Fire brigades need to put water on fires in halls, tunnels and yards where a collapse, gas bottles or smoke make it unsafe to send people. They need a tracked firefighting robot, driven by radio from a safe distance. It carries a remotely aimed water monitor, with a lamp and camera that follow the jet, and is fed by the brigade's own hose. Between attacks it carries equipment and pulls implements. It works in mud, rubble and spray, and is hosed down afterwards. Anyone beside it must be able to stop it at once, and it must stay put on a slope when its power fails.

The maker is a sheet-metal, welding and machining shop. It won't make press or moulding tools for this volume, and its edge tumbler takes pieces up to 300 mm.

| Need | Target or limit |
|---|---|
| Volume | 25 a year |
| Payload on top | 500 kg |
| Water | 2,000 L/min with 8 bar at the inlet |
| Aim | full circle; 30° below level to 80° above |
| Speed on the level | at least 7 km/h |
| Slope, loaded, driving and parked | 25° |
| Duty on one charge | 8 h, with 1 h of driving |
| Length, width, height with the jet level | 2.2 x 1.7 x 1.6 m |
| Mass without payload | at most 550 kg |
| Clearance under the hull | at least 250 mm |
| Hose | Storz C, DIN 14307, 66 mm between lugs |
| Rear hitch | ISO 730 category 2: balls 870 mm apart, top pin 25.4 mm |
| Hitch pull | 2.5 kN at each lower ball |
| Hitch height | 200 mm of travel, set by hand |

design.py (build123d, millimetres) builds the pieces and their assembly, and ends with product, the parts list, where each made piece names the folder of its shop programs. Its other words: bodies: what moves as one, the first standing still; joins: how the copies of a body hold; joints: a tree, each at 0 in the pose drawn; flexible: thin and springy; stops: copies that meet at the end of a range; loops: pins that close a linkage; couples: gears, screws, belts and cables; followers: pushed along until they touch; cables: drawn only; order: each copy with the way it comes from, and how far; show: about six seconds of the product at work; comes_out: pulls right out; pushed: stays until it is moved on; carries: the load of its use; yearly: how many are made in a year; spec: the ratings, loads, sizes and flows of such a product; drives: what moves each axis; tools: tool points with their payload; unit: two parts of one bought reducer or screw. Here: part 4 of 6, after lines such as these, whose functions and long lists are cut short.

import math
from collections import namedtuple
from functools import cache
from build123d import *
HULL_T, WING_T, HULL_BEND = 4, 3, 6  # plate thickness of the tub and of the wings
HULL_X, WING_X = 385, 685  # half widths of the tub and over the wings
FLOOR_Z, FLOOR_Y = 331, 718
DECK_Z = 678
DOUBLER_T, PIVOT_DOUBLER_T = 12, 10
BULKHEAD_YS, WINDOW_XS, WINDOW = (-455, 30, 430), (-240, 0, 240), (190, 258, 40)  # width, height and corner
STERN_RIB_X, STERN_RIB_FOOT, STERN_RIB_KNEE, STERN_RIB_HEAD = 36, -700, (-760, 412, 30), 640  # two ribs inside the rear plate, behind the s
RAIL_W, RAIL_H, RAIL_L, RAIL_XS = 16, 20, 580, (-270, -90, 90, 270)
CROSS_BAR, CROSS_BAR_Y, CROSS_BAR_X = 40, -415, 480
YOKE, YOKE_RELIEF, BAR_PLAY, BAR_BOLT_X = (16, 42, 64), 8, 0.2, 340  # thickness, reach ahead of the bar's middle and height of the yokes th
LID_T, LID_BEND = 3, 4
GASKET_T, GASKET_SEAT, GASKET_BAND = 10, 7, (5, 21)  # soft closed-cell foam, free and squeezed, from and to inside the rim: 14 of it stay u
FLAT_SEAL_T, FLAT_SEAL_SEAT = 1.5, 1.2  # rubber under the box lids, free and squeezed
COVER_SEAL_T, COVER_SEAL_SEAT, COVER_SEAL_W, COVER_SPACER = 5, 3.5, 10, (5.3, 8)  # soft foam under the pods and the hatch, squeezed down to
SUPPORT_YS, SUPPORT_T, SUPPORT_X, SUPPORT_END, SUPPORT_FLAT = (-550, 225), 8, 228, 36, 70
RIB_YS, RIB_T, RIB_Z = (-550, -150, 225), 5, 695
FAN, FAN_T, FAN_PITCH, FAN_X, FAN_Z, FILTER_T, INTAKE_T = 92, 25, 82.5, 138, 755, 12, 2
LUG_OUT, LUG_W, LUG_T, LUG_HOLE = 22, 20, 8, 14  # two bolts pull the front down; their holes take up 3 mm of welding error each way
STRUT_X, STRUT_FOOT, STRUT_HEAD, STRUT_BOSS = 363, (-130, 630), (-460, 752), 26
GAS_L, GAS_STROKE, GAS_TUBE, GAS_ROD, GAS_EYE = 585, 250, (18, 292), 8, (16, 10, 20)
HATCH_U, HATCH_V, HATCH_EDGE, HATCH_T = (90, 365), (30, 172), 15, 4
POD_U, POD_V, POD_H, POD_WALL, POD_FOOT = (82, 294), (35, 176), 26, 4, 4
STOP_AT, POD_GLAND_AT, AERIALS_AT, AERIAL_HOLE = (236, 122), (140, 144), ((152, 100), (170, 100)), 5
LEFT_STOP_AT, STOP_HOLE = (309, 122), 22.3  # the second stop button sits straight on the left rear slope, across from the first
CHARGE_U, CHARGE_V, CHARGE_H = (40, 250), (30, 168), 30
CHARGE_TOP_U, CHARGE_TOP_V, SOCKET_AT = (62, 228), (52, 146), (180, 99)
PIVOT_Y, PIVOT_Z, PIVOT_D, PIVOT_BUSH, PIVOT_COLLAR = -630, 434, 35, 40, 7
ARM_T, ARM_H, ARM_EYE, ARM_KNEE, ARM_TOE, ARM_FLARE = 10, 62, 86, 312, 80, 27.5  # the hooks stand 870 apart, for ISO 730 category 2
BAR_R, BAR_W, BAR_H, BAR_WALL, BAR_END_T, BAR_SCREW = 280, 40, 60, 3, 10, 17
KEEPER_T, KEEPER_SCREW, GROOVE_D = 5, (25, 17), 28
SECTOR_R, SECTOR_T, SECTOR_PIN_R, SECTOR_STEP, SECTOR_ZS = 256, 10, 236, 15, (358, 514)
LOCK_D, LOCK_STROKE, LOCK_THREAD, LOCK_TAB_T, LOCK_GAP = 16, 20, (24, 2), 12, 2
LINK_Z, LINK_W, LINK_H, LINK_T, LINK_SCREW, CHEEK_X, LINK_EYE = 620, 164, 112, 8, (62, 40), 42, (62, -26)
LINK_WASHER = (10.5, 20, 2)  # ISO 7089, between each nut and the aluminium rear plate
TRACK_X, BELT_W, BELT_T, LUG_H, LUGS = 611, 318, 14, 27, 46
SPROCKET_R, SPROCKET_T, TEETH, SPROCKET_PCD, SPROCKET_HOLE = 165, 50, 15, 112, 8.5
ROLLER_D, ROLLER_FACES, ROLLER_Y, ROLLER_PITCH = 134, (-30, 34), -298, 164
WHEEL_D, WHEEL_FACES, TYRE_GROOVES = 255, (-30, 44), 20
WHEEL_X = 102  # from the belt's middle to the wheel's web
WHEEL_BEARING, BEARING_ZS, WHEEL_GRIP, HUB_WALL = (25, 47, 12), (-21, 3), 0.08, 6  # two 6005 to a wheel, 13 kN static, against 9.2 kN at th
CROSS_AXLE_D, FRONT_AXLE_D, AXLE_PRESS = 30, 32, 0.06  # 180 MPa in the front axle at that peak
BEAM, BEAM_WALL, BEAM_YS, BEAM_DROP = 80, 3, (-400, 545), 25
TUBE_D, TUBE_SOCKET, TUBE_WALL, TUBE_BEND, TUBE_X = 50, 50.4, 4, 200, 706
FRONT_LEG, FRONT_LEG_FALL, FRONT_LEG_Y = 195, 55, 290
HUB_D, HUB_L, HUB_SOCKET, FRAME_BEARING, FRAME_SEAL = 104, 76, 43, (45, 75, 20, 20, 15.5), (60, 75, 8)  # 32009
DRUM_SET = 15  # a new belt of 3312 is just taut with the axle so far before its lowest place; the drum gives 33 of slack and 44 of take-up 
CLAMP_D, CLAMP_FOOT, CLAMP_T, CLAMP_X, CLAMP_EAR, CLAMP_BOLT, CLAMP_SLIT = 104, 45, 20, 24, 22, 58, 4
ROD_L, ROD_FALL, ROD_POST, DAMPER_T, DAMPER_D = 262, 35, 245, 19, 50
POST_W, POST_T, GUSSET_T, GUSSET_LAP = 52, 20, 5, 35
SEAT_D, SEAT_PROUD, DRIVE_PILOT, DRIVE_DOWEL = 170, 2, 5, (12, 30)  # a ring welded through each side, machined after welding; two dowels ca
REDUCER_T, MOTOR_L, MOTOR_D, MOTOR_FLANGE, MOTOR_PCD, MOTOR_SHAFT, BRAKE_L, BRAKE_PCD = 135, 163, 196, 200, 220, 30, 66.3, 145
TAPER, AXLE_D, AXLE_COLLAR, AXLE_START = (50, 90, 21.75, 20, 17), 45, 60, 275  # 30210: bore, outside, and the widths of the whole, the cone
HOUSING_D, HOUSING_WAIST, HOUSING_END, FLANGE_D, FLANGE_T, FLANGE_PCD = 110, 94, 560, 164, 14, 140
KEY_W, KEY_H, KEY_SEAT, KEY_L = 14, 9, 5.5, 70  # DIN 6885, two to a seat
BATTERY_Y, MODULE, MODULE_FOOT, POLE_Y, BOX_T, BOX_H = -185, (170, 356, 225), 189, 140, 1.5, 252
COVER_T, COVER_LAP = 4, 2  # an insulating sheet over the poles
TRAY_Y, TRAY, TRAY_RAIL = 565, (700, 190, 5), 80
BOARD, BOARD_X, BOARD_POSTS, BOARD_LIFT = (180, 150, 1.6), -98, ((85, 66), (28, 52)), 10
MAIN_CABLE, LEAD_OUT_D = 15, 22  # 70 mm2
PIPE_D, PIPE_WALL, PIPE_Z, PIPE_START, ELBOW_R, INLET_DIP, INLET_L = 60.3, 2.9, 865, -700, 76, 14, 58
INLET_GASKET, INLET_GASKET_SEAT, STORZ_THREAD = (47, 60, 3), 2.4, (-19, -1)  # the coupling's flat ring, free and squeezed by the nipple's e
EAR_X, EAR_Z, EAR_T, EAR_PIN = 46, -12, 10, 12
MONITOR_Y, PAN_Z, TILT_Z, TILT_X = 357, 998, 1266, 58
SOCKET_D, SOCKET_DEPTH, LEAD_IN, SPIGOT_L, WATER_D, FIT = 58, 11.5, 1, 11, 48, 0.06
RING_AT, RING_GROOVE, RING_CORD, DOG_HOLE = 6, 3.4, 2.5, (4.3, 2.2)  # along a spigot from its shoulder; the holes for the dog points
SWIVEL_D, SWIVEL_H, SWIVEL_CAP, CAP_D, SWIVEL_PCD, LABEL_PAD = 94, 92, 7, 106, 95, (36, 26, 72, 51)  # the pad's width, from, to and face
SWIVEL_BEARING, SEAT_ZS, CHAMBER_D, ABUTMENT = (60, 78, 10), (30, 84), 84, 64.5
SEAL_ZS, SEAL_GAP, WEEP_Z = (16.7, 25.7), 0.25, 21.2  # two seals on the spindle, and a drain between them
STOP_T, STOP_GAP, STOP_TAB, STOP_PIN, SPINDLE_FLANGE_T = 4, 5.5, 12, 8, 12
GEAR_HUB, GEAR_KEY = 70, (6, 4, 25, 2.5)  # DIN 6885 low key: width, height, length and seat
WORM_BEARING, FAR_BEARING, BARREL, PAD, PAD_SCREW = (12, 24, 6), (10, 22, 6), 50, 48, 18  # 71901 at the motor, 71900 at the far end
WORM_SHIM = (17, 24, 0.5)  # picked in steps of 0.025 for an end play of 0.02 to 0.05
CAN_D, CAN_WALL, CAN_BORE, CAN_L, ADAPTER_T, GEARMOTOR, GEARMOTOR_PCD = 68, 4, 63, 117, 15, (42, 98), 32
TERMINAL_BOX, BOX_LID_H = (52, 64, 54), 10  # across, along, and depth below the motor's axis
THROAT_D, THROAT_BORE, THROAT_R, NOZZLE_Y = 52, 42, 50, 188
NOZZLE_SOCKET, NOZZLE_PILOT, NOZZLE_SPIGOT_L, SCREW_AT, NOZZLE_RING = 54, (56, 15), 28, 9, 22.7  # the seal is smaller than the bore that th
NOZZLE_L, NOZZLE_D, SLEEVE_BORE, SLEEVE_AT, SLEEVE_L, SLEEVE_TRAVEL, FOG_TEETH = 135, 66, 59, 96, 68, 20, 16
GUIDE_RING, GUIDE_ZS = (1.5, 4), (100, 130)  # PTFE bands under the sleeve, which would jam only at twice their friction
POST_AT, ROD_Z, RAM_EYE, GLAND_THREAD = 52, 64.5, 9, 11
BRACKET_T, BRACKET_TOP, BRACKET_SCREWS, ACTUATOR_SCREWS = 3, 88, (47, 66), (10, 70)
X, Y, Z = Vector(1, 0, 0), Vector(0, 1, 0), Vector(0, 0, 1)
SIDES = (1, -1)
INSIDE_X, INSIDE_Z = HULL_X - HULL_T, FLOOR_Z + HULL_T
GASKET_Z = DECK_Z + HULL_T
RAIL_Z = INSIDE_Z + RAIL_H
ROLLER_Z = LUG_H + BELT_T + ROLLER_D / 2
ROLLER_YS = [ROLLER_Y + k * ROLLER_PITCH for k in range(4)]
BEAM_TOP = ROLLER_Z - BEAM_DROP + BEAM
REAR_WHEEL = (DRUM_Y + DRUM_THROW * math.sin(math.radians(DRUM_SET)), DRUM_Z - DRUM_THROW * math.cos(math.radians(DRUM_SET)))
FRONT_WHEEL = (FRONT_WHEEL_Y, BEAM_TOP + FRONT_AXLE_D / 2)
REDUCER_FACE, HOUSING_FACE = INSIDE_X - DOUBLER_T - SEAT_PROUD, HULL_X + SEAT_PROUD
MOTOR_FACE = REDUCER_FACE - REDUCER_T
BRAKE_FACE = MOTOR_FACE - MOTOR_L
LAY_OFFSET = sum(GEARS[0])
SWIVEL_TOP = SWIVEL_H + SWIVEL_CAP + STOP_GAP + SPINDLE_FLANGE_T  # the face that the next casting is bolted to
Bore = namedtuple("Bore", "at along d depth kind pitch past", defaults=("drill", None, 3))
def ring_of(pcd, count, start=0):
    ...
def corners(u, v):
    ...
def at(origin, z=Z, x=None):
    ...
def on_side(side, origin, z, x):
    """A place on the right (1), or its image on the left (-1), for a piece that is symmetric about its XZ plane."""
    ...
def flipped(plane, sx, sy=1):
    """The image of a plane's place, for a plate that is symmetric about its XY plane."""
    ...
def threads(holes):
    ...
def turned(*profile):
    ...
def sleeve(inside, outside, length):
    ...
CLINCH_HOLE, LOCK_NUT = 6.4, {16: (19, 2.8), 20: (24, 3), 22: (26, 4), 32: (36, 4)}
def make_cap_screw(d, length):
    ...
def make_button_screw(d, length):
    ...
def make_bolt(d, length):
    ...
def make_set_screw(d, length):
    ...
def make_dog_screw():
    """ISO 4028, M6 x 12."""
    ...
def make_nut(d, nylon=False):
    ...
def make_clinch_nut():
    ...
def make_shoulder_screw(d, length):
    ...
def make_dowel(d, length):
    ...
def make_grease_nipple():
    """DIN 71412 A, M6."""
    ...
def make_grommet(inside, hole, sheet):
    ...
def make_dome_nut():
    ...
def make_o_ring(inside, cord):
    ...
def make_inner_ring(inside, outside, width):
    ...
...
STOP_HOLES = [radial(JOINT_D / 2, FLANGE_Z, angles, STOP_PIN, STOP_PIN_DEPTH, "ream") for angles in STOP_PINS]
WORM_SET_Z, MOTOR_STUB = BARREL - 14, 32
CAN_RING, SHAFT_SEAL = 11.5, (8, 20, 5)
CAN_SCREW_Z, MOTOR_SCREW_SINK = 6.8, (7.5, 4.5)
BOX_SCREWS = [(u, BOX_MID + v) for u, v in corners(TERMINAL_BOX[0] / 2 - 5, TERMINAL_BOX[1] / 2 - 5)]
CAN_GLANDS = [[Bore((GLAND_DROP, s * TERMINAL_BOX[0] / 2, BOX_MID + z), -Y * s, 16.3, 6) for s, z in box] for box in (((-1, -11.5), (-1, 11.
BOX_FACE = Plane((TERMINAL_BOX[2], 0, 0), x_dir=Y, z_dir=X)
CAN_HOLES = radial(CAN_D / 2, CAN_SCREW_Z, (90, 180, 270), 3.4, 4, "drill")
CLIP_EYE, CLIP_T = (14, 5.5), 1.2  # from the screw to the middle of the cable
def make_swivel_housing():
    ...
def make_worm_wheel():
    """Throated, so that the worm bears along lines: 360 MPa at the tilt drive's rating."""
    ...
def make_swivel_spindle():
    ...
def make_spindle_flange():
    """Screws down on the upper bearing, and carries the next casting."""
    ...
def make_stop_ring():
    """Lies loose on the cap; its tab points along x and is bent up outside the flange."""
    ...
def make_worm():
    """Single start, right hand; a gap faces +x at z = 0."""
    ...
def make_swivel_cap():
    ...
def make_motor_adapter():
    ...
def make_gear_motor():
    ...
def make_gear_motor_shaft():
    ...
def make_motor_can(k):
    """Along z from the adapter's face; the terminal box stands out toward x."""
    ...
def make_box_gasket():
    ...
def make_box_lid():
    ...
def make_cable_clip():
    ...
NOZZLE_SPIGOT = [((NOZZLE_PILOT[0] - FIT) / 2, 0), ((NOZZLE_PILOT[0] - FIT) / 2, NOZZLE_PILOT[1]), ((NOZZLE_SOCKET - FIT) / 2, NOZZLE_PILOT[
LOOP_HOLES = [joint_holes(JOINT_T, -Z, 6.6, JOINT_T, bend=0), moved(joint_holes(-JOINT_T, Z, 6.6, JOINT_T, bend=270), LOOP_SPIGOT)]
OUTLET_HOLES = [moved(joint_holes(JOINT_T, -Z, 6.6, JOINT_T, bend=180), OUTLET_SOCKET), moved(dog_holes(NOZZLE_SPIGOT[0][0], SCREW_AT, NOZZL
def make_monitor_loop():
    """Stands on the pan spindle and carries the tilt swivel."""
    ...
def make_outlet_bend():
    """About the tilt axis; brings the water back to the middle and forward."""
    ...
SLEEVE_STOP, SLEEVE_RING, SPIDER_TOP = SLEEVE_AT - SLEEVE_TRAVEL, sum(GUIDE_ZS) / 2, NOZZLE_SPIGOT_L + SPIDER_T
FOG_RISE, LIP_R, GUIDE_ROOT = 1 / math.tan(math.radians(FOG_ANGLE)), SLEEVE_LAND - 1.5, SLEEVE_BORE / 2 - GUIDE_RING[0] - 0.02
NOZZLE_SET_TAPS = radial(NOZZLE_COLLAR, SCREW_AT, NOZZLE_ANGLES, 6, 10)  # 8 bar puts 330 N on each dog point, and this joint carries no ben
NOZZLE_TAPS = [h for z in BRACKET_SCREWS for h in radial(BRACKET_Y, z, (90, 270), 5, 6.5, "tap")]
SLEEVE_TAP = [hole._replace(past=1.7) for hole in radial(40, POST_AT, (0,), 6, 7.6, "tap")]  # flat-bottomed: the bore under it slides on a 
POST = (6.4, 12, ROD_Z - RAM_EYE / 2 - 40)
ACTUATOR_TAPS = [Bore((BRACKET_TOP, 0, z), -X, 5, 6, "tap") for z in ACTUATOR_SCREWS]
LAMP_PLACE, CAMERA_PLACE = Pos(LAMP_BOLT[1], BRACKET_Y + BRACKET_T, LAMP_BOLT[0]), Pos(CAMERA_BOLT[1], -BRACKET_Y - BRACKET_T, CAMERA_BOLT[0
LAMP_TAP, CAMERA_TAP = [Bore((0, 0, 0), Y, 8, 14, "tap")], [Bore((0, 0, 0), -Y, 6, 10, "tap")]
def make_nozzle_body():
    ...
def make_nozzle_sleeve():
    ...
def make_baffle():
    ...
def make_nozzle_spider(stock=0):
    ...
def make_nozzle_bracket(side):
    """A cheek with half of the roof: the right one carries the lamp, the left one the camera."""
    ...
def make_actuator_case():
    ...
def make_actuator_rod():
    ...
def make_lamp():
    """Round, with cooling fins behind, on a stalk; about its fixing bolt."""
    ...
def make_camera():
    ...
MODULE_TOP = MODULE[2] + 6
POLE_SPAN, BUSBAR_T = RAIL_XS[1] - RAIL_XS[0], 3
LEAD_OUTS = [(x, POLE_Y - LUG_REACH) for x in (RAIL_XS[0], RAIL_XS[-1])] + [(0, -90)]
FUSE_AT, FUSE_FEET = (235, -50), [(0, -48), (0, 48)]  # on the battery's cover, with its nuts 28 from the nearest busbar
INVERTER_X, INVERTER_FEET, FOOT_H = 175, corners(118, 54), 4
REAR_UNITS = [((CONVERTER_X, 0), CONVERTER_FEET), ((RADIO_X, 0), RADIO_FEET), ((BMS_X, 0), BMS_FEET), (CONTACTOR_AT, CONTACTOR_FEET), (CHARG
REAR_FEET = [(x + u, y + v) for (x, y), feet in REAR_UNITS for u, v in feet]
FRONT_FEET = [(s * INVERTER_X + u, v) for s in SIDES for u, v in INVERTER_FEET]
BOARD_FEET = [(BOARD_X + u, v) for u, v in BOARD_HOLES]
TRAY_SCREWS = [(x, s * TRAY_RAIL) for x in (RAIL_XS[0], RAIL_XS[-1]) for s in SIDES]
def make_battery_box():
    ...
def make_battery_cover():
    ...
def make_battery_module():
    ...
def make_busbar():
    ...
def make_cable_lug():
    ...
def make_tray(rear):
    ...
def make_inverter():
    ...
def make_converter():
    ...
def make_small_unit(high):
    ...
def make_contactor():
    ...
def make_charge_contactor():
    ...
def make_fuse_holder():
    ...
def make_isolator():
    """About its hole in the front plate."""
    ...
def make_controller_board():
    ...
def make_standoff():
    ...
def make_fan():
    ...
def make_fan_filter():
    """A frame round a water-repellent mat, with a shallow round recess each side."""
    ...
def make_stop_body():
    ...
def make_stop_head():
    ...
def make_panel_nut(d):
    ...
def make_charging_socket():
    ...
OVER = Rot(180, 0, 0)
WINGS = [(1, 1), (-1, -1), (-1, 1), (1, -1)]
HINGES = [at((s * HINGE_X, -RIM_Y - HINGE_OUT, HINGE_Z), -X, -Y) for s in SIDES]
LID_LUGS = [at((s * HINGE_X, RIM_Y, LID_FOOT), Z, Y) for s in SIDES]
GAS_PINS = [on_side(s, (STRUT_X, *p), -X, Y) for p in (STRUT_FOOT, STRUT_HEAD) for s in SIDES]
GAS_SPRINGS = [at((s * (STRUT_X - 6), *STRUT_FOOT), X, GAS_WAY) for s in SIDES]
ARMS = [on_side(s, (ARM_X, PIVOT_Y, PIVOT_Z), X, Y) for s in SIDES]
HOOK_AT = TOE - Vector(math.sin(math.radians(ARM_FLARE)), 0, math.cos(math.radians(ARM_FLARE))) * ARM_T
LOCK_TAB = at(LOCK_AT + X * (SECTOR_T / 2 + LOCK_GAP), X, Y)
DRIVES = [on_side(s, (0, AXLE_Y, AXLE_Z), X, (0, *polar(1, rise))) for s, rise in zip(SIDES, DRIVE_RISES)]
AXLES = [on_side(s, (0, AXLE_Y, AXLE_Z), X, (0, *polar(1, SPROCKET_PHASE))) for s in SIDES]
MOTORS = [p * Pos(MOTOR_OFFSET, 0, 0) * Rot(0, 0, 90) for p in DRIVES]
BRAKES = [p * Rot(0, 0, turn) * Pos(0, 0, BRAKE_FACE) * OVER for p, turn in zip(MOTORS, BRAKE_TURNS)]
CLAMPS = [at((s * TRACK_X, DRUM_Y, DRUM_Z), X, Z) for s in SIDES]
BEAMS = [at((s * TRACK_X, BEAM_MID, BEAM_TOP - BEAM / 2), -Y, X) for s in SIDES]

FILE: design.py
RODS = [on_side(s, ROD_EYE, ROD_WAY, X) for s in SIDES]
STATIONS = [REAR_WHEEL, FRONT_WHEEL] + [(y, ROLLER_Z) for y in ROLLER_YS]
WHEELS = [at((s * TRACK_X + face * WHEEL_X, y, z), X * face, Y) for y, z in STATIONS for s in SIDES for face in SIDES]  # eight end wheels, then the rollers
PAN = at((0, MONITOR_Y, PAN_Z), Z, X)
TILT = at((TILT_X, MONITOR_Y, TILT_Z), -X, -Y)
SWIVELS = [PAN, TILT]
ADAPTERS = [p * ADAPTER_PLACE for p in SWIVELS]
CANS = [p * Rot(0, 0, turn) for p, turn in zip(ADAPTERS, (-90, 180))]
LOOP, OUTLET = PAN * Pos(0, 0, SWIVEL_TOP), Pos(0, MONITOR_Y, TILT_Z)
CLIP = CANS[0] * at((-CAN_D / 2, 0, CAN_SCREW_Z), -X, Z)
JET = at((0, MONITOR_Y + NOZZLE_Y, TILT_Z), Y, Z)
INLET = at((0, PIPE_START, PIPE_Z), INLET_WAY, X)
BATTERY = Pos(0, BATTERY_Y, RAIL_Z)
MODULES = [BATTERY * Pos(x, 0, BOX_T) for x in RAIL_XS]
FUSE = BATTERY * Pos(*FUSE_AT, BOX_H + COVER_T)
TRAYS = [Pos(0, s * TRAY_Y, RAIL_Z) for s in (-1, 1)]
REAR_BAY, FRONT_BAY = (p * Pos(0, 0, TRAY[2]) for p in TRAYS)
REAR_UNIT_NAMES = ("Converter", "Radio", "Battery manager", "Contactor", "Charge contactor", "Branch fuses")
FILTERS = [at((s * FAN_X, RIB_YS[0] + RIB_T / 2, FAN_Z), Y, X) for s in SIDES]
POD, HATCH, CHARGE = (facet(k).offset(COVER_SEAL_SEAT).location for k in range(3))
LEFT_STOP = facet(6).location * Pos(*LEFT_STOP_AT, 0)
LID_FIXINGS = [(POD, POD_SCREWS, POD_FOOT + 1), (HATCH, HATCH_SCREWS, HATCH_T), (CHARGE, CHARGE_SCREWS, POD_FOOT + 1)]


def along(places, *zs):
    return [p * Pos(0, 0, z) for p in places for z in zs]


def spots(places, points, z=0):
    return [p * Pos(*q, z) for p in places for q in points]


def heads(places, holes, out=0):
    """Screws over these holes, their heads so far out."""
    return [p * at(Vector(h.at) - Vector(h.along) * out, -Vector(h.along)) for p in places for h in holes]


def back_to_back(inner, outer):
    return [q for p in DRIVES for q in (p * Pos(0, 0, inner) * OVER, p * Pos(0, 0, outer))]


def dogs(places, taps, r):
    """Set screws with their points at the bottom of the spigot's holes."""
    return heads(places, taps, r - DOG_HOLE[1] - 0.1 + 12 - math.hypot(taps[0].at.X, taps[0].at.Y))


LINK_SEATS = [p * OVER for p in spots([REAR_FACE.location], corners(*LINK_SCREW), -HULL_T)]

AT = {
    "Hull shell": [Pos()],
    "Hull side": [at((x, 0, 0), X, Y) for x in (INSIDE_X, -HULL_X)],
    "Drive doubler": [at((x, 0, 0), X, Y) for x in (INSIDE_X - DOUBLER_T, -INSIDE_X)],
    "Drive seat": DRIVES,
    "Pivot doubler": [on_side(s, (INSIDE_X - PIVOT_DOUBLER_T, PIVOT_Y, PIVOT_Z), X, Y) for s in SIDES],
    "Wing cheek": [flipped(cheek_plane()[0].offset(-WING_T / 2), *w) for w in WINGS],
    "Wing floor A": [Pos(), Rot(0, 0, 180)],
    "Wing floor B": [Pos(), Rot(0, 0, 180)],
    "Deck": [Pos(0, 0, DECK_Z)],
    "Coaming": [Pos(0, 0, GASKET_Z) * Rot(0, 0, turn) for turn in (0, 180)],
    "Bulkhead": [at((0, y, (DECK_Z + INSIDE_Z) / 2), -Y, X) for y in BULKHEAD_YS],
    "Stern rib": [at((s * STERN_RIB_X, 0, 0), X, Y) for s in SIDES],
    "Edge trim": [at((x, y, (DECK_Z + INSIDE_Z) / 2), -Y, X) for y in BULKHEAD_YS for x in WINDOW_XS],
    "Floor rail": [Pos(0, y, INSIDE_Z) for y in RAIL_YS],
    "Cross bar": [Pos(0, CROSS_BAR_Y, ROD_EYE.Z)],
    "Bar yoke": [at((s * (INSIDE_X - YOKE[0] / 2), CROSS_BAR_Y, INSIDE_Z), X, Y) for s in SIDES],
    "Bar washer": [at((s * BAR_BOLT_X, CROSS_BAR_Y, FLOOR_Z), -Z) for s in SIDES],
    "Bar bolt": [at((s * BAR_BOLT_X, CROSS_BAR_Y, FLOOR_Z - 2.5), -Z) for s in SIDES],
    "Bar nut": [Pos(s * BAR_BOLT_X, CROSS_BAR_Y, INSIDE_Z + CROSS_BAR) for s in SIDES],
    "Sector": [at((0, 0, 0), X, Y)],
    "Sector stop": heads([at((0, 0, 0), X, Y)], SECTOR_TAPS),
    "Hull hinge": HINGES,
    "Hull lug": [at(p.position, X, Y) for p in LID_LUGS],
    "Strut boss": [p * OVER for p in GAS_PINS[:2]],
    "Lid": [Pos()],
    "Right lid wing": [Pos()],
    "Left lid wing": [Pos()],
    "Right hood": [Pos()],
    "Left hood": [Pos()],
    **{name: [at((0, y, 0), -Y, X)] for name, y in zip(("Fan rib", "Middle rib", "Front rib"), RIB_YS)},
    "Intake floor": [Pos(0, 0, RIB_Z)],
    "Lid flange": [Pos(0, 0, GASKET_Z + GASKET_SEAT) * Rot(0, 0, turn) for turn in (0, 180)],
    "Fan gutter": [Pos(0, RIB_YS[0] + RIB_T / 2, RIB_Z)],
    "Pipe support": [at((0, y, PIPE_Z), -Y, X) for y in SUPPORT_YS],
    "Lid hinge": HINGES,
    "Hinge bolt": along(HINGES, HINGE_W / 2),
    "Hinge nut": [p * OVER for p in along(HINGES, -HINGE_W / 2)],
    "Lid lug": LID_LUGS,
    "Lid washer": spots(LID_LUGS, [(LUG_OUT, 0)], LUG_T),
    "Lid bolt": spots(LID_LUGS, [(LUG_OUT, 0)], LUG_T + 2),
    "Strut lug": [at((x, 0, 0), X, Y) for x in (STRUT_X, -STRUT_X - LUG_T)],
    "Gas spring rod": GAS_SPRINGS[:1],
    "Gas spring tube": GAS_SPRINGS[:1],
    "Locking spring rod": GAS_SPRINGS[1:],
    "Locking spring tube": GAS_SPRINGS[1:],
    "Lid stay": [GAS_SPRINGS[1] * at((GAS_EYE[2], 0, 0), X)],
    "Gas spring screw": along(GAS_PINS, 12),
    "Handle": [HANDLE_FACE.location],
    "Handle screw": heads([HANDLE_FACE.location], HANDLE_TAPS, LID_T),
    "Lid gasket": [Pos(0, 0, GASKET_Z)],
    **{name: [facet(k).location] for k, name in enumerate(("Pod gasket", "Hatch gasket", "Charging gasket"))},
    "Control pod": [POD],
    "Side hatch": [HATCH],
    "Charging pod": [CHARGE],
    "Cover spacer": [p * Pos(*q, -COVER_SEAL_SEAT) for p, points, _ in LID_FIXINGS for q in points],
    "Lid screw": [p * Pos(*q, z) for p, points, z in LID_FIXINGS for q in points],
    "Lid nut": [p * Pos(*q, -COVER_SEAL_SEAT - LID_T) * OVER for p, points, _ in LID_FIXINGS for q in points],
    "Stop button body": [POD * Pos(*STOP_AT, POD_H), LEFT_STOP],
    "Stop button head": [POD * Pos(*STOP_AT, POD_H), LEFT_STOP],
    "Stop button nut": [POD * Pos(*STOP_AT, POD_H - POD_WALL), LEFT_STOP * Pos(0, 0, -LID_T)],
    "Pod gland": [POD * Pos(*POD_GLAND_AT, POD_H)],
    "Pod gland nut": [POD * Pos(*POD_GLAND_AT, POD_H - POD_WALL)],
    "Aerial grommet": spots([POD], AERIALS_AT, POD_H - POD_WALL),
    "Charging socket": [CHARGE * Pos(*SOCKET_AT, CHARGE_H)],
    "Socket nut": [CHARGE * Pos(*SOCKET_AT, CHARGE_H - POD_WALL)],
    "Fan filter": FILTERS,
    "Fan": along(FILTERS, FILTER_T),
    "Fan screw": spots(FILTERS, corners(FAN_PITCH / 2, FAN_PITCH / 2), FILTER_T + FAN_T),
    # hitch
    "Pivot pin": along(ARMS, -PIVOT_COLLAR),
    "Pivot nut": [p * OVER for p in along(ARMS, INSIDE_X - PIVOT_DOUBLER_T - ARM_X)],
    "Hitch arm": ARMS,
    "Pivot bush": ARMS,
    "Keeper": along(ARMS, ARM_T),
    "Keeper screw": heads(ARMS, ARM_TAPS, KEEPER_T),
    "Hook": [at((s * (ARM_X + HOOK_AT.Z + ARM_T / 2), PIVOT_Y + HOOK_AT.X, PIVOT_Z), X, Y) for s in SIDES],
    "Crossbar": [at((0, PIVOT_Y - BAR_R, PIVOT_Z), X, Y)],
    "Crossbar end": spots(ARMS, [(-BAR_R, 0)], -BAR_END_T),
    "Crossbar screw": spots(ARMS, [(-BAR_R, s * BAR_SCREW) for s in SIDES], ARM_T),
    "Lock tab": [LOCK_TAB],
    "Stop finger": [at((-SECTOR_T / 2 - LOCK_GAP, PIVOT_Y - BAR_R + BAR_W / 2, PIVOT_Z), Z, Y)],
    "Plunger body": along([LOCK_TAB], LOCK_TAB_T),
    "Lock pin": along([LOCK_TAB], LOCK_TAB_T),
    "Link plate": [REAR_FACE.location],
    "Link cheek": [REAR_FACE.location * at((s * CHEEK_X, 0, LINK_T), -X, Z) for s in SIDES],
    "Link screw": spots([REAR_FACE.location], corners(*LINK_SCREW), LINK_T),
    "Link washer": LINK_SEATS,
    "Link nut": along(LINK_SEATS, LINK_WASHER[2]),
    # track drives
    "Reducer case": DRIVES,
    "Reducer output": AXLES,
    "Reducer layshaft": spots(DRIVES, [(LAY_OFFSET, 0)]),
    "Reducer input": MOTORS,
    "Motor case": MOTORS,
    "Motor rotor": MOTORS,
    "Motor screw": [p * OVER for p in spots(MOTORS, ring_of(MOTOR_PCD, 4, 45), MOTOR_FACE - 12)],
    "Brake body": BRAKES,
    "Brake disc": [p * OVER for p in along(MOTORS, BRAKE_FACE)],
    "Brake screw": spots(BRAKES, ring_of(BRAKE_PCD, 3), BRAKE_L - 8),
    "Axle": AXLES,
    "Axle housing": DRIVES,
    "Taper cup": back_to_back(*CUP_ZS),
    "Taper cone": back_to_back(*CUP_ZS),
    "Ring nut": [p * OVER for p in along(DRIVES, CONE_ZS[0])],
    "Axle seal": along(DRIVES, SEAL_Z),
    "Key": [p * plane.location for p in AXLES for plane in KEY_PLANES],
    "Housing screw": spots(DRIVES, ring_of(FLANGE_PCD, 6), HOUSING_FACE + FLANGE_T),
    "Drive dowel": spots(DRIVES, DOWEL_SPOTS, REDUCER_FACE - DRIVE_DOWEL[1] / 2),
    "Sprocket hub": AXLES,
    "Sprocket": along(AXLES, SPROCKET_Z),
    "Sprocket washer": spots(AXLES, ring_of(SPROCKET_PCD, 4, 45), SPROCKET_Z + SPROCKET_T),
    "Sprocket screw": spots(AXLES, ring_of(SPROCKET_PCD, 4, 45), SPROCKET_Z + SPROCKET_T + 2),
    "Frame cup": back_to_back(*FRAME_CUP_ZS),
    "Frame cone": back_to_back(*FRAME_CUP_ZS),
    "Frame seal": along(DRIVES, TUBE_X - HUB_L / 2),
    "Axle spacer": along(DRIVES, FRAME_CUP_ZS[0]),
    "Axle washer": along(DRIVES, AXLE_END + 1),
    "Axle bolt": along(DRIVES, AXLE_END + 1 + AXLE_WASHER[2]),
    "Hub cap seal": along(DRIVES, TUBE_X + HUB_L / 2 + CAP_RING),
    "Hub cap": along(DRIVES, TUBE_X + HUB_L / 2),
    # running gear
    "Track beam": BEAMS,
    "Beam tail": BEAMS,
    "Beam sole": [p * TAIL_PLANE.location for p in BEAMS],
    "Cross axle": [at((s * TRACK_X, y, ROLLER_Z), X, Y) for s in SIDES for y in ROLLER_YS],
    "Tensioner axle": [at((s * TRACK_X, *REAR_WHEEL), X, Y) for s in SIDES],
    "Front axle": [at((s * TRACK_X, *FRONT_WHEEL), X, Y) for s in SIDES],
    "Frame hub": [on_side(s, HUB_CENTRE, X, REAR_WAY + FRONT_WAY) for s in SIDES],
    "Frame tube": [flipped(Plane(HUB_CENTRE + REAR_WAY * HUB_SOCKET, x_dir=REAR_WAY, z_dir=REAR_WAY.cross(FOOT_WAY)), s) for s in SIDES],
    "Tube foot": [flipped(FOOT_PLANE.offset(FOOT_T / 2), s) for s in SIDES],
    "Front leg": [on_side(s, HUB_CENTRE + FRONT_WAY * HUB_SOCKET, FRONT_WAY, STRUT_WAY - FRONT_WAY * FRONT_WAY.dot(STRUT_WAY)) for s in SIDES],
    **{name: [on_side(s, FRONT_KNEE, STRUT_WAY, STRUT_PLANE.x_dir)] for name, s in zip(("Right strut", "Left strut"), SIDES)},
    "Strut saddle": [Pos(s * TRACK_X, FRONT_LEG_Y, BEAM_TOP) for s in SIDES],
    "Rod post": [flipped(POST_PLANE, s) for s in SIDES],
    "Post gusset": [at((s * TRACK_X + wall * (BEAM + GUSSET_T) / 2, 0, 0), X, Y) for s in SIDES for wall in SIDES],
    "Tensioner clamp": along(CLAMPS, -CLAMP_X, CLAMP_X),
    "Tensioner drum": [p * Rot(0, 0, DRUM_SET) for p in CLAMPS],
    "Clamp bolt": heads(along(CLAMPS, -CLAMP_X, CLAMP_X), CLAMP_HOLE),
    "Clamp nut": [p * OVER for p in heads(along(CLAMPS, -CLAMP_X, CLAMP_X), CLAMP_HOLE, -2 * CLAMP_EAR)],
    "End wheel": WHEELS[:8],
    "End tyre": WHEELS[:8],
    "Roller": WHEELS[8:],
    "Roller tyre": WHEELS[8:],
    "Wheel bearing outer": along(WHEELS, *BEARING_ZS),
    "Wheel bearing inner": along(WHEELS, *BEARING_ZS),
    "Wheel spacer": along(WHEELS, SPACER_ZS[0]),
    "Wheel washer": along(WHEELS, WASHER_Z),
    "Wheel bolt": along(WHEELS, WASHER_Z + 2.5),
    "Wheel cap": WHEELS,
    "Belt": [at((s * TRACK_X, 0, 0), X, Y) for s in SIDES],
    "Rod end": RODS,
    "Rod": along(RODS, 38),
    "Rod nut": along(RODS, 64),
    "Damper nut": [p * Pos(0, 0, ROD_POST) * turn * Pos(0, 0, POST_T / 2 + DAMPER_T + DAMPER_WASHER[2]) for p in RODS for turn in (OVER, Pos())],
    "Damper": along(RODS, ROD_POST - POST_T / 2 - DAMPER_T, ROD_POST + POST_T / 2),
    "Damper washer": along(RODS, ROD_POST - POST_T / 2 - DAMPER_T - DAMPER_WASHER[2], ROD_POST + POST_T / 2 + DAMPER_T),
    "Eye washer": [on_side(s, (CROSS_BAR_X, ROD_EYE.Y, ROD_EYE.Z), X, Y) for s in SIDES],
    "Eye bolt": [on_side(s, ROD_EYE + X * 10.5, X, Y) for s in SIDES],
    # battery and electrics
    "Battery box": [BATTERY],
    "Battery module": [p * Rot(0, 0, 180 * k) for k, p in enumerate(MODULES)],  # every other one is turned, so that plus meets minus
    "Module screw": spots(MODULES, [(0, s * MODULE_FOOT) for s in SIDES], 10),
    "Busbar": [BATTERY * Pos(k * POLE_SPAN, POLE_Y * (-1 if k else 1), BOX_T + MODULE_TOP) for k in (-1, 0, 1)],
    "Cable lug": spots([MODULES[0], MODULES[-1]], [(0, POLE_Y)], MODULE_TOP),
    "Pole screw": spots(MODULES, [(0, s * POLE_Y) for s in SIDES], MODULE_TOP + BUSBAR_T),
    "Battery cover": along([BATTERY], BOX_H),
    "Grommet": spots([BATTERY], LEAD_OUTS, BOX_H),
    "Cover screw": along(MODULES, BOX_H - BOX_T + COVER_T),
    "Fuse nut": [p * OVER for p in spots([FUSE], FUSE_FEET, -COVER_T)],
    "Fuse holder": [FUSE],
    "Fuse screw": spots([FUSE], FUSE_FEET, FOOT_H),
    "Rear tray": TRAYS[:1],
    "Front tray": TRAYS[1:],
    "Tray screw": spots(TRAYS, TRAY_SCREWS, TRAY[2]),
    "Inverter": spots([FRONT_BAY], [(s * INVERTER_X, 0) for s in SIDES]),
    **{name: spots([REAR_BAY], [p]) for name, (p, _) in zip(REAR_UNIT_NAMES, REAR_UNITS)},
    "Isolator": [FRONT_FACE.location],
    "Isolator nut": along([FRONT_FACE.location], 4),
    "Unit screw": spots([REAR_BAY], REAR_FEET, FOOT_H) + spots([FRONT_BAY], FRONT_FEET, FOOT_H),
    "Standoff": spots([REAR_BAY], BOARD_FEET),
    "Controller board": [REAR_BAY * Pos(BOARD_X, 0, BOARD_LIFT)],
    "Board screw": spots([REAR_BAY], BOARD_FEET, BOARD_LIFT + BOARD[2]),
    # waterway
    "Feed pipe": [at((0, PIPE_START, PIPE_Z), Y, X)],
    "Inlet nipple": [INLET],
    "Storz coupling": along([INLET], INLET_L),
    "Storz seal": along([INLET], INLET_L),
    "Inlet gasket": along([INLET], INLET_L + INLET_GASKET_SEAT - INLET_GASKET[2]),
    "Weld elbow": [Pos(0, MONITOR_Y - ELBOW_R, PIPE_Z)],
    "Riser": [PAN],
    "Pipe ear": [at((0, y + (SUPPORT_T + EAR_T) / 2, PIPE_Z), -Y, X) for y in SUPPORT_YS],
    "Ear screw": [at((s * EAR_X, y - SUPPORT_T / 2, PIPE_Z + EAR_Z), -Y) for y in SUPPORT_YS for s in SIDES],
    "Ear nut": [at((s * EAR_X, y + SUPPORT_T / 2 + EAR_T, PIPE_Z + EAR_Z), Y) for y in SUPPORT_YS for s in SIDES],
    "Swivel housing": SWIVELS,
    "Swivel spindle": SWIVELS,
    "Worm wheel": SWIVELS,
    "Wheel key": [p * GEAR_KEY_PLANE.location for p in SWIVELS],
    "Swivel bearing outer": along(SWIVELS, *SEAT_ZS),
    "Swivel bearing inner": along(SWIVELS, *SEAT_ZS),
    "Swivel cap": along(SWIVELS, SWIVEL_H),
    "Cap screw": heads(SWIVELS, CAP_TAPS, SWIVEL_CAP),
    "Swivel seal": along(SWIVELS, RING_AT, SWIVEL_TOP + RING_AT),

    "Spindle seal": along(SWIVELS, *SEAL_ZS),
    "Grease nipple": heads(SWIVELS, NIPPLE_TAP),
    "Stop ring": [p * Rot(0, 0, STOP_ANGLE) for p in along(SWIVELS, SWIVEL_H + SWIVEL_CAP)],
    "Spindle flange": SWIVELS,
    "Stop pin": [q for p, holes in zip(SWIVELS, STOP_HOLES) for q in heads([p], holes, -STOP_PIN_DEPTH)],
    "Foot screw": heads([PAN], RISER_HOLES) + heads([LOOP], LOOP_HOLES[1]),
    "Flange screw": heads([LOOP], LOOP_HOLES[0]) + heads([OUTLET], OUTLET_HOLES[0]),
    "Socket set screw": dogs(SWIVELS, FLANGE_SET_TAPS, SWIVEL_BEARING[0] / 2),
    "Worm": [p * WORM_PLACE for p in SWIVELS],
    "Worm bearing outer": along([p * WORM_PLACE for p in SWIVELS], WORM_SEATS[1]),
    "Worm bearing inner": along([p * WORM_PLACE for p in SWIVELS], WORM_SEATS[1]),
    "Far bearing outer": along([p * WORM_PLACE for p in SWIVELS], WORM_SEATS[0]),
    "Far bearing inner": along([p * WORM_PLACE for p in SWIVELS], WORM_SEATS[0]),
    "Worm shim": along([p * WORM_PLACE for p in SWIVELS], WORM_SEATS[1] + WORM_BEARING[2]),
    "Worm set screw": [p * WORM_PLACE * at((9, 0, WORM_SET_Z), X) for p in SWIVELS],
    "Override nut": [p * WORM_PLACE * Pos(0, 0, -BARREL - 1) * OVER for p in SWIVELS],
    "Motor adapter": ADAPTERS,
    "Worm seal": along(ADAPTERS, 1),
    **{name: along([p], ADAPTER_T) for names, p in zip((("Pan motor", "Pan motor shaft"), ("Tilt motor", "Tilt motor shaft")), ADAPTERS) for name in names},
    "Gear motor screw": [p * OVER for p in spots(ADAPTERS, ring_of(GEARMOTOR_PCD, 4), MOTOR_SCREW_SINK[1])],
    "Adapter screw": spots(ADAPTERS, corners(PAD_SCREW, PAD_SCREW), ADAPTER_T),
    "Can seal": along(ADAPTERS, CAN_RING),
    "Pan can": CANS[:1],
    "Tilt can": CANS[1:],
    "Cable clip": [CLIP],
    "Can screw": along([CLIP], CLIP_T) + heads(CANS[:1], CAN_HOLES[::2]) + heads(CANS[1:], CAN_HOLES),
    "Can gland": [p for can, holes in zip(CANS, CAN_GLANDS) for p in heads([can], holes)],
    "Can gland nut": [p for can, holes in zip(CANS, CAN_GLANDS) for p in heads([can], holes, -holes[0].depth)],
    "Box gasket": CANS,
    "Box lid": CANS,
    "Box screw": spots([p * BOX_FACE.location for p in CANS], BOX_SCREWS, FLAT_SEAL_SEAT + BOX_LID_H),
    "Monitor loop": [LOOP],
    "Outlet bend": [OUTLET],
    "Nozzle seal": along([JET], NOZZLE_RING),
    "Nozzle body": [JET],
    "Nozzle set screw": dogs([JET], NOZZLE_SET_TAPS, NOZZLE_SPIGOT[0][0]),
    "Nozzle spider": along([JET], NOZZLE_SPIGOT_L),
    "Baffle": along([JET], SPIDER_TOP),
    "Sleeve seal": along([JET], SLEEVE_RING),
    "Guide ring": along([JET], *(z - GUIDE_RING[1] / 2 for z in GUIDE_ZS)),
    "Nozzle sleeve": along([JET], SLEEVE_AT),
    "Sleeve post": heads(along([JET], SLEEVE_AT), SLEEVE_TAP),
    "Post screw": heads(along([JET], SLEEVE_AT), SLEEVE_TAP, POST[2] + RAM_EYE),
    "Lamp bracket": [JET],
    "Camera bracket": [JET],
    "Bracket screw": heads([JET], NOZZLE_TAPS + ACTUATOR_TAPS, BRACKET_T),
    "Actuator case": [JET],
    "Actuator rod": [JET],
    "Lamp": [JET * LAMP_PLACE],
    "Lamp bolt": heads([JET * LAMP_PLACE], LAMP_TAP, BRACKET_T),
    "Camera": [JET * CAMERA_PLACE],
    "Camera bolt": heads([JET * CAMERA_PLACE], CAMERA_TAP, BRACKET_T),
}


def copies(name, piece):
    return [place * piece for place in AT[name]]


if __name__ == "__main__":
    assembly = Compound(children=[
        *copies("Hull shell", make_hull_shell()),  # Hull shell
        *copies("Hull side", make_hull_side()),  # Hull side
        *copies("Drive doubler", make_drive_doubler()),  # Drive doubler
        *copies("Drive seat", make_drive_seat()),  # Drive seat
        *copies("Pivot doubler", make_pivot_doubler()),  # Pivot doubler
        *copies("Wing cheek", make_wing_cheek()),  # Wing cheek
        *copies("Wing floor A", make_wing_floor(1)),  # Wing floor A
        *copies("Wing floor B", make_wing_floor(-1)),  # Wing floor B
        *copies("Deck", make_deck()),  # Deck
        *copies("Coaming", make_coaming()),  # Coaming
        *copies("Bulkhead", make_bulkhead()),  # Bulkhead
        *copies("Stern rib", make_stern_rib()),  # Stern rib
        *copies("Edge trim", make_edge_trim()),  # Edge trim
        *copies("Floor rail", make_floor_rail()),  # Floor rail
        *copies("Cross bar", make_cross_bar()),  # Cross bar
        *copies("Bar yoke", make_bar_yoke()),  # Bar yoke
        *copies("Bar washer", sleeve(10.5, 30, 2.5)),  # Bar washer
        *copies("Bar bolt", make_bolt(10, 65)),  # Bar bolt
        *copies("Bar nut", make_nut(10, True)),  # Bar nut
        *copies("Sector", make_sector()),  # Sector
        *copies("Sector stop", make_cap_screw(8, 10)),  # Sector stop
        *copies("Hull hinge", make_hinge_leaf(False)),  # Hull hinge
        *copies("Hull lug", make_hull_lug()),  # Hull lug
        *copies("Strut boss", make_strut_boss()),  # Strut boss
        *copies("Lid", make_lid()),  # Lid
        *copies("Right lid wing", make_lid_wing(True)),  # Right lid wing
        *copies("Left lid wing", make_lid_wing(False)),  # Left lid wing
        *copies("Right hood", make_hood(1)),  # Right hood
        *copies("Left hood", make_hood(-1)),  # Left hood
        *copies("Fan rib", make_lid_rib(RIB_YS[0])),  # Fan rib
        *copies("Middle rib", make_lid_rib(RIB_YS[1])),  # Middle rib
        *copies("Front rib", make_lid_rib(RIB_YS[2])),  # Front rib
        *copies("Intake floor", make_intake_floor()),  # Intake floor
        *copies("Lid flange", make_lid_flange()),  # Lid flange
        *copies("Fan gutter", make_fan_gutter()),  # Fan gutter
        *copies("Pipe support", make_pipe_support()),  # Pipe support
        *copies("Lid hinge", make_hinge_leaf(True)),  # Lid hinge
        *copies("Hinge bolt", make_bolt(6, 55)),  # Hinge bolt
        *copies("Hinge nut", make_nut(6, True)),  # Hinge nut
        *copies("Lid lug", make_lid_lug()),  # Lid lug
        *copies("Lid washer", sleeve(8.4, 24, 2)),  # Lid washer
        *copies("Lid bolt", make_bolt(8, 25)),  # Lid bolt
        *copies("Strut lug", make_strut_lug()),  # Strut lug
        *copies("Gas spring rod", make_gas_spring_rod()),  # Gas spring rod
        *copies("Gas spring tube", make_gas_spring_tube()),  # Gas spring tube
        *copies("Locking spring rod", make_gas_spring_rod()),  # Locking spring rod
        *copies("Locking spring tube", make_gas_spring_tube()),  # Locking spring tube
        *copies("Lid stay", make_lid_stay()),  # Lid stay
        *copies("Gas spring screw", make_shoulder_screw(8, 12)),  # Gas spring screw
        *copies("Handle", make_handle()),  # Handle
        *copies("Handle screw", make_cap_screw(6, 12)),  # Handle screw
        *copies("Lid gasket", make_lid_gasket()),  # Lid gasket
        *copies("Pod gasket", make_cover_gasket(0)),  # Pod gasket
        *copies("Hatch gasket", make_cover_gasket(1)),  # Hatch gasket
        *copies("Charging gasket", make_cover_gasket(2)),  # Charging gasket
        *copies("Control pod", make_control_pod()),  # Control pod
        *copies("Side hatch", make_side_hatch()),  # Side hatch
        *copies("Charging pod", make_charging_pod()),  # Charging pod
        *copies("Cover spacer", sleeve(*COVER_SPACER, COVER_SEAL_SEAT)),  # Cover spacer
        *copies("Lid screw", make_button_screw(5, 16)),  # Lid screw
        *copies("Lid nut", make_clinch_nut()),  # Lid nut
        *copies("Stop button body", make_stop_body()),  # Stop button body
        *copies("Stop button head", make_stop_head()),  # Stop button head
        *copies("Stop button nut", make_panel_nut(22)),  # Stop button nut
        *copies("Pod gland", make_gland(20, 24, 26, 10)),  # Pod gland
        *copies("Pod gland nut", make_panel_nut(20)),  # Pod gland nut
        *copies("Aerial grommet", make_grommet(2, AERIAL_HOLE, POD_WALL)),  # Aerial grommet
        *copies("Charging socket", make_charging_socket()),  # Charging socket
        *copies("Socket nut", make_panel_nut(32)),  # Socket nut
        *copies("Fan filter", make_fan_filter()),  # Fan filter
        *copies("Fan", make_fan()),  # Fan
        *copies("Fan screw", make_cap_screw(4, 45)),  # Fan screw
        *copies("Pivot pin", make_pivot_pin()),  # Pivot pin
        *copies("Pivot nut", make_nut(20, True)),  # Pivot nut
        *copies("Hitch arm", make_hitch_arm()),  # Hitch arm
        *copies("Pivot bush", sleeve(PIVOT_D + 0.04, PIVOT_BUSH + 0.06, ARM_T)),  # Pivot bush
        *copies("Keeper", make_keeper()),  # Keeper
        *copies("Keeper screw", make_cap_screw(6, 16)),  # Keeper screw
        *copies("Hook", make_hook()),  # Hook
        *copies("Crossbar", make_crossbar()),  # Crossbar
        *copies("Crossbar end", make_crossbar_end()),  # Crossbar end
        *copies("Crossbar screw", make_cap_screw(10, 20)),  # Crossbar screw
        *copies("Lock tab", make_lock_tab()),  # Lock tab
        *copies("Stop finger", make_stop_finger()),  # Stop finger
        *copies("Plunger body", make_plunger_body()),  # Plunger body
        *copies("Lock pin", make_plunger_pin()),  # Lock pin
        *copies("Link plate", make_link_plate()),  # Link plate
        *copies("Link cheek", make_link_cheek()),  # Link cheek
        *copies("Link screw", make_cap_screw(10, 30)),  # Link screw
        *copies("Link washer", sleeve(*LINK_WASHER)),  # Link washer
        *copies("Link nut", make_nut(10, True)),  # Link nut
        *copies("Reducer case", make_reducer_case()),  # Reducer case
        *copies("Reducer output", make_reducer_output()),  # Reducer output
        *copies("Reducer layshaft", make_reducer_layshaft()),  # Reducer layshaft
        *copies("Reducer input", make_reducer_input()),  # Reducer input
        *copies("Motor case", make_motor_case()),  # Motor case
        *copies("Motor rotor", make_motor_rotor()),  # Motor rotor
        *copies("Motor screw", make_cap_screw(10, 30)),  # Motor screw
        *copies("Brake body", make_brake_body()),  # Brake body
        *copies("Brake disc", make_brake_disc()),  # Brake disc
        *copies("Brake screw", make_cap_screw(8, 70)),  # Brake screw
        *copies("Axle", make_axle()),  # Axle
        *copies("Axle housing", make_axle_housing()),  # Axle housing
        *copies("Taper cup", make_taper_cup(*TAPER)),  # Taper cup
        *copies("Taper cone", make_taper_cone(*TAPER)),  # Taper cone
        *copies("Ring nut", make_ring_nut()),  # Ring nut
        *copies("Axle seal", sleeve(AXLE_COLLAR, TAPER[1], 10)),  # Axle seal
        *copies("Key", make_key(KEY_W, KEY_H, KEY_L)),  # Key
        *copies("Housing screw", make_cap_screw(10, 50)),  # Housing screw
        *copies("Drive dowel", make_dowel(*DRIVE_DOWEL)),  # Drive dowel
        *copies("Sprocket hub", make_sprocket_hub()),  # Sprocket hub
        *copies("Sprocket", make_sprocket()),  # Sprocket
        *copies("Sprocket washer", sleeve(8.4, 24, 2)),  # Sprocket washer
        *copies("Sprocket screw", make_cap_screw(8, 65)),  # Sprocket screw
        *copies("Frame cup", make_taper_cup(*FRAME_BEARING)),  # Frame cup
        *copies("Frame cone", make_taper_cone(*FRAME_BEARING)),  # Frame cone
        *copies("Frame seal", sleeve(*FRAME_SEAL)),  # Frame seal
        *copies("Axle spacer", sleeve(*AXLE_SPACER)),  # Axle spacer
        *copies("Axle washer", sleeve(*AXLE_WASHER)),  # Axle washer
        *copies("Axle bolt", make_bolt(12, 30)),  # Axle bolt
        *copies("Hub cap seal", make_o_ring(FRAME_BEARING[1] - 4, RING_CORD)),  # Hub cap seal
        *copies("Hub cap", turned(*HUB_CAP)),  # Hub cap
        *copies("Track beam", make_track_beam()),  # Track beam
        *copies("Beam tail", make_beam_tail()),  # Beam tail
        *copies("Beam sole", make_beam_sole()),  # Beam sole
        *copies("Cross axle", make_cross_axle(CROSS_AXLE_D)),  # Cross axle
        *copies("Tensioner axle", make_cross_axle(CROSS_AXLE_D + AXLE_PRESS)),  # Tensioner axle
        *copies("Front axle", make_cross_axle(FRONT_AXLE_D)),  # Front axle
        *copies("Frame hub", make_frame_hub()),  # Frame hub
        *copies("Frame tube", make_frame_tube()),  # Frame tube
        *copies("Tube foot", make_tube_foot()),  # Tube foot
        *copies("Front leg", make_front_leg()),  # Front leg
        *copies("Right strut", make_front_strut(1)),  # Right strut
        *copies("Left strut", make_front_strut(-1)),  # Left strut
        *copies("Strut saddle", make_strut_saddle()),  # Strut saddle
        *copies("Rod post", make_rod_post()),  # Rod post
        *copies("Post gusset", make_post_gusset()),  # Post gusset
        *copies("Tensioner clamp", make_tensioner_clamp()),  # Tensioner clamp
        *copies("Tensioner drum", make_tensioner_drum()),  # Tensioner drum
        *copies("Clamp bolt", make_bolt(10, 60)),  # Clamp bolt
        *copies("Clamp nut", make_nut(10, True)),  # Clamp nut
        *copies("End wheel", make_end_wheel()),  # End wheel
        *copies("End tyre", make_tyre(WHEEL_D, WHEEL_FACES, TYRE_GROOVES)),  # End tyre
        *copies("Roller", make_roller()),  # Roller
        *copies("Roller tyre", make_tyre(ROLLER_D, ROLLER_FACES)),  # Roller tyre
        *copies("Wheel bearing outer", make_outer_ring(*WHEEL_BEARING)),  # Wheel bearing outer
        *copies("Wheel bearing inner", make_inner_ring(*WHEEL_BEARING)),  # Wheel bearing inner
        *copies("Wheel spacer", sleeve(*WHEEL_SPACER)),  # Wheel spacer
        *copies("Wheel washer", sleeve(10.5, 30, 2.5)),  # Wheel washer
        *copies("Wheel bolt", make_bolt(10, 25)),  # Wheel bolt
        *copies("Wheel cap", make_wheel_cap()),  # Wheel cap
        *copies("Belt", make_belt()),  # Belt
        *copies("Rod end", make_rod_end()),  # Rod end
        *copies("Rod", make_threaded_rod()),  # Rod
        *copies("Rod nut", make_nut(16)),  # Rod nut
        *copies("Damper nut", make_nut(16, True)),  # Damper nut
        *copies("Damper", sleeve(16, DAMPER_D, DAMPER_T)),  # Damper
        *copies("Damper washer", sleeve(*DAMPER_WASHER)),  # Damper washer
        *copies("Eye washer", sleeve(17, 30, 3)),  # Eye washer
        *copies("Eye bolt", make_bolt(16, 50)),  # Eye bolt
        *copies("Battery box", make_battery_box()),  # Battery box
        *copies("Battery module", make_battery_module()),  # Battery module
        *copies("Module screw", make_cap_screw(8, 30)),  # Module screw
        *copies("Busbar", make_busbar()),  # Busbar
        *copies("Cable lug", make_cable_lug()),  # Cable lug
        *copies("Pole screw", make_cap_screw(8, 16)),  # Pole screw
        *copies("Battery cover", make_battery_cover()),  # Battery cover
        *copies("Grommet", make_grommet(MAIN_CABLE, LEAD_OUT_D, COVER_T)),  # Grommet
        *copies("Cover screw", make_button_screw(6, 16)),  # Cover screw
        *copies("Rear tray", make_tray(True)),  # Rear tray
        *copies("Front tray", make_tray(False)),  # Front tray
        *copies("Tray screw", make_cap_screw(8, 20)),  # Tray screw
        *copies("Inverter", make_inverter()),  # Inverter
        *copies("Converter", make_converter()),  # Converter
        *copies("Radio", make_small_unit(32)),  # Radio
        *copies("Battery manager", make_small_unit(44)),  # Battery manager
        *copies("Contactor", make_contactor()),  # Contactor
        *copies("Charge contactor", make_charge_contactor()),  # Charge contactor
        *copies("Fuse nut", make_nut(5, True)),  # Fuse nut
        *copies("Fuse holder", make_fuse_holder()),  # Fuse holder
        *copies("Fuse screw", make_cap_screw(5, 16)),  # Fuse screw
        *copies("Branch fuses", make_small_unit(26)),  # Branch fuses
        *copies("Isolator", make_isolator()),  # Isolator
        *copies("Isolator nut", make_panel_nut(32)),  # Isolator nut
        *copies("Unit screw", make_cap_screw(5, 10)),  # Unit screw
        *copies("Standoff", make_standoff()),  # Standoff
        *copies("Controller board", make_controller_board()),  # Controller board
        *copies("Board screw", make_cap_screw(3, 6)),  # Board screw
        *copies("Feed pipe", make_feed_pipe()),  # Feed pipe
        *copies("Inlet nipple", turned(*NIPPLE)),  # Inlet nipple
        *copies("Storz coupling", make_storz_coupling()),  # Storz coupling
        *copies("Storz seal", make_storz_seal()),  # Storz seal
        *copies("Inlet gasket", sleeve(*INLET_GASKET)),  # Inlet gasket
        *copies("Weld elbow", make_weld_elbow()),  # Weld elbow
        *copies("Riser", make_riser()),  # Riser
        *copies("Pipe ear", make_pipe_ear()),  # Pipe ear
        *copies("Ear screw", make_shoulder_screw(EAR_PIN, 16)),  # Ear screw
        *copies("Ear nut", make_nut(10, True)),  # Ear nut
        *copies("Swivel housing", make_swivel_housing()),  # Swivel housing
        *copies("Swivel spindle", make_swivel_spindle()),  # Swivel spindle
        *copies("Worm wheel", make_worm_wheel()),  # Worm wheel
        *copies("Wheel key", make_key(*GEAR_KEY[:3])),  # Wheel key
        *copies("Swivel bearing outer", make_outer_ring(*SWIVEL_BEARING)),  # Swivel bearing outer
        *copies("Swivel bearing inner", make_inner_ring(*SWIVEL_BEARING)),  # Swivel bearing inner
        *copies("Swivel cap", make_swivel_cap()),  # Swivel cap
        *copies("Cap screw", make_cap_screw(5, 14)),  # Cap screw
        *copies("Swivel seal", make_o_ring(SOCKET_D - 4, RING_CORD)),  # Swivel seal
        *copies("Spindle seal", make_o_ring(SWIVEL_BEARING[0], RING_CORD)),  # Spindle seal
        *copies("Grease nipple", make_grease_nipple()),  # Grease nipple
        *copies("Stop ring", make_stop_ring()),  # Stop ring
        *copies("Spindle flange", make_spindle_flange()),  # Spindle flange
        *copies("Stop pin", make_dowel(STOP_PIN, 20)),  # Stop pin
        *copies("Foot screw", make_cap_screw(6, 25)),  # Foot screw
        *copies("Flange screw", make_cap_screw(6, 20)),  # Flange screw
        *copies("Socket set screw", make_dog_screw()),  # Socket set screw
        *copies("Worm", make_worm()),  # Worm
        *copies("Worm bearing outer", make_outer_ring(*WORM_BEARING)),  # Worm bearing outer
        *copies("Worm bearing inner", make_inner_ring(*WORM_BEARING)),  # Worm bearing inner
        *copies("Far bearing outer", make_outer_ring(*FAR_BEARING)),  # Far bearing outer
        *copies("Far bearing inner", make_inner_ring(*FAR_BEARING)),  # Far bearing inner
        *copies("Worm shim", sleeve(*WORM_SHIM)),  # Worm shim
        *copies("Worm set screw", make_set_screw(4, 6)),  # Worm set screw
        *copies("Override nut", make_dome_nut()),  # Override nut
        *copies("Motor adapter", make_motor_adapter()),  # Motor adapter
        *copies("Worm seal", sleeve(*SHAFT_SEAL)),  # Worm seal
        *copies("Pan motor", make_gear_motor()),  # Pan motor
        *copies("Pan motor shaft", make_gear_motor_shaft()),  # Pan motor shaft
        *copies("Tilt motor", make_gear_motor()),  # Tilt motor
        *copies("Tilt motor shaft", make_gear_motor_shaft()),  # Tilt motor shaft
        *copies("Gear motor screw", make_cap_screw(4, 16)),  # Gear motor screw
        *copies("Adapter screw", make_cap_screw(4, 20)),  # Adapter screw
        *copies("Can seal", make_o_ring(CAN_BORE - 4, RING_CORD)),  # Can seal
        *copies("Pan can", make_motor_can(0)),  # Pan can
        *copies("Tilt can", make_motor_can(1)),  # Tilt can
        *copies("Cable clip", make_cable_clip()),  # Cable clip
        *copies("Can screw", make_button_screw(3, 8)),  # Can screw
        *copies("Can gland", make_gland(16, 18, 19, 9.2)),  # Can gland
        *copies("Can gland nut", make_panel_nut(16)),  # Can gland nut
        *copies("Box gasket", make_box_gasket()),  # Box gasket
        *copies("Box lid", make_box_lid()),  # Box lid
        *copies("Box screw", make_cap_screw(3, 16)),  # Box screw
        *copies("Monitor loop", make_monitor_loop()),  # Monitor loop
        *copies("Outlet bend", make_outlet_bend()),  # Outlet bend
        *copies("Nozzle seal", make_o_ring(NOZZLE_SOCKET - 4, RING_CORD)),  # Nozzle seal
        *copies("Nozzle body", make_nozzle_body()),  # Nozzle body
        *copies("Nozzle set screw", make_dog_screw()),  # Nozzle set screw
        *copies("Nozzle spider", make_nozzle_spider()),  # Nozzle spider
        *copies("Baffle", make_baffle()),  # Baffle
        *copies("Sleeve seal", make_o_ring(SLEEVE_BORE - 4, RING_CORD)),  # Sleeve seal
        *copies("Guide ring", sleeve(2 * GUIDE_ROOT, 2 * (GUIDE_ROOT + GUIDE_RING[0]), GUIDE_RING[1])),  # Guide ring
        *copies("Nozzle sleeve", make_nozzle_sleeve()),  # Nozzle sleeve
        *copies("Sleeve post", sleeve(*POST)),  # Sleeve post
        *copies("Post screw", make_cap_screw(6, 35)),  # Post screw
        *copies("Lamp bracket", make_nozzle_bracket(1)),  # Lamp bracket
        *copies("Camera bracket", make_nozzle_bracket(-1)),  # Camera bracket
        *copies("Bracket screw", make_button_screw(5, 8)),  # Bracket screw
        *copies("Actuator case", make_actuator_case()),  # Actuator case
        *copies("Actuator rod", make_actuator_rod()),  # Actuator rod
        *copies("Lamp", make_lamp()),  # Lamp
        *copies("Lamp bolt", make_bolt(8, 16)),  # Lamp bolt
        *copies("Camera", make_camera()),  # Camera
        *copies("Camera bolt", make_bolt(6, 12)),  # Camera bolt
    ])


# ---------------------------------------------------------------- the product

GREY, RED, WHITE, FRAME, RUBBER, ANODISED = "#c4c9cf paint", "#e01b10 paint", "#f4f1ee paint", "#3a3633 paint", "black rubber", "#1b1b1d anodised"
STAINLESS = "stainless steel A2"


def made(folder, material, finish, holes=(), **more):
    return {"folder": folder, "material": material, "finish": finish, **({"threads": threads(holes)} if holes else {}), **more}


def bought(name, material=None, finish=None, grams=None, screwed=None):
    return {k: v for k, v in {"bought": name, "material": material, "finish": finish, "grams": grams, "threads": screwed}.items() if v}


def lock_nut_thread(d):
    return threads([Bore((0, 0, 0), -Z, d, LOCK_NUT[d][1], "nut", 1.5)])


def each(*names):
    return [f"{name}-{k + 1}" for name in names for k in range(len(AT[name]))]


def share(k, *names, of=2):
    """The copies of these pieces that belong to one side (0 right, 1 left), one swivel or one wheel."""
    return [c for name in names for c in each(name)[k * len(AT[name]) // of:(k + 1) * len(AT[name]) // of]]
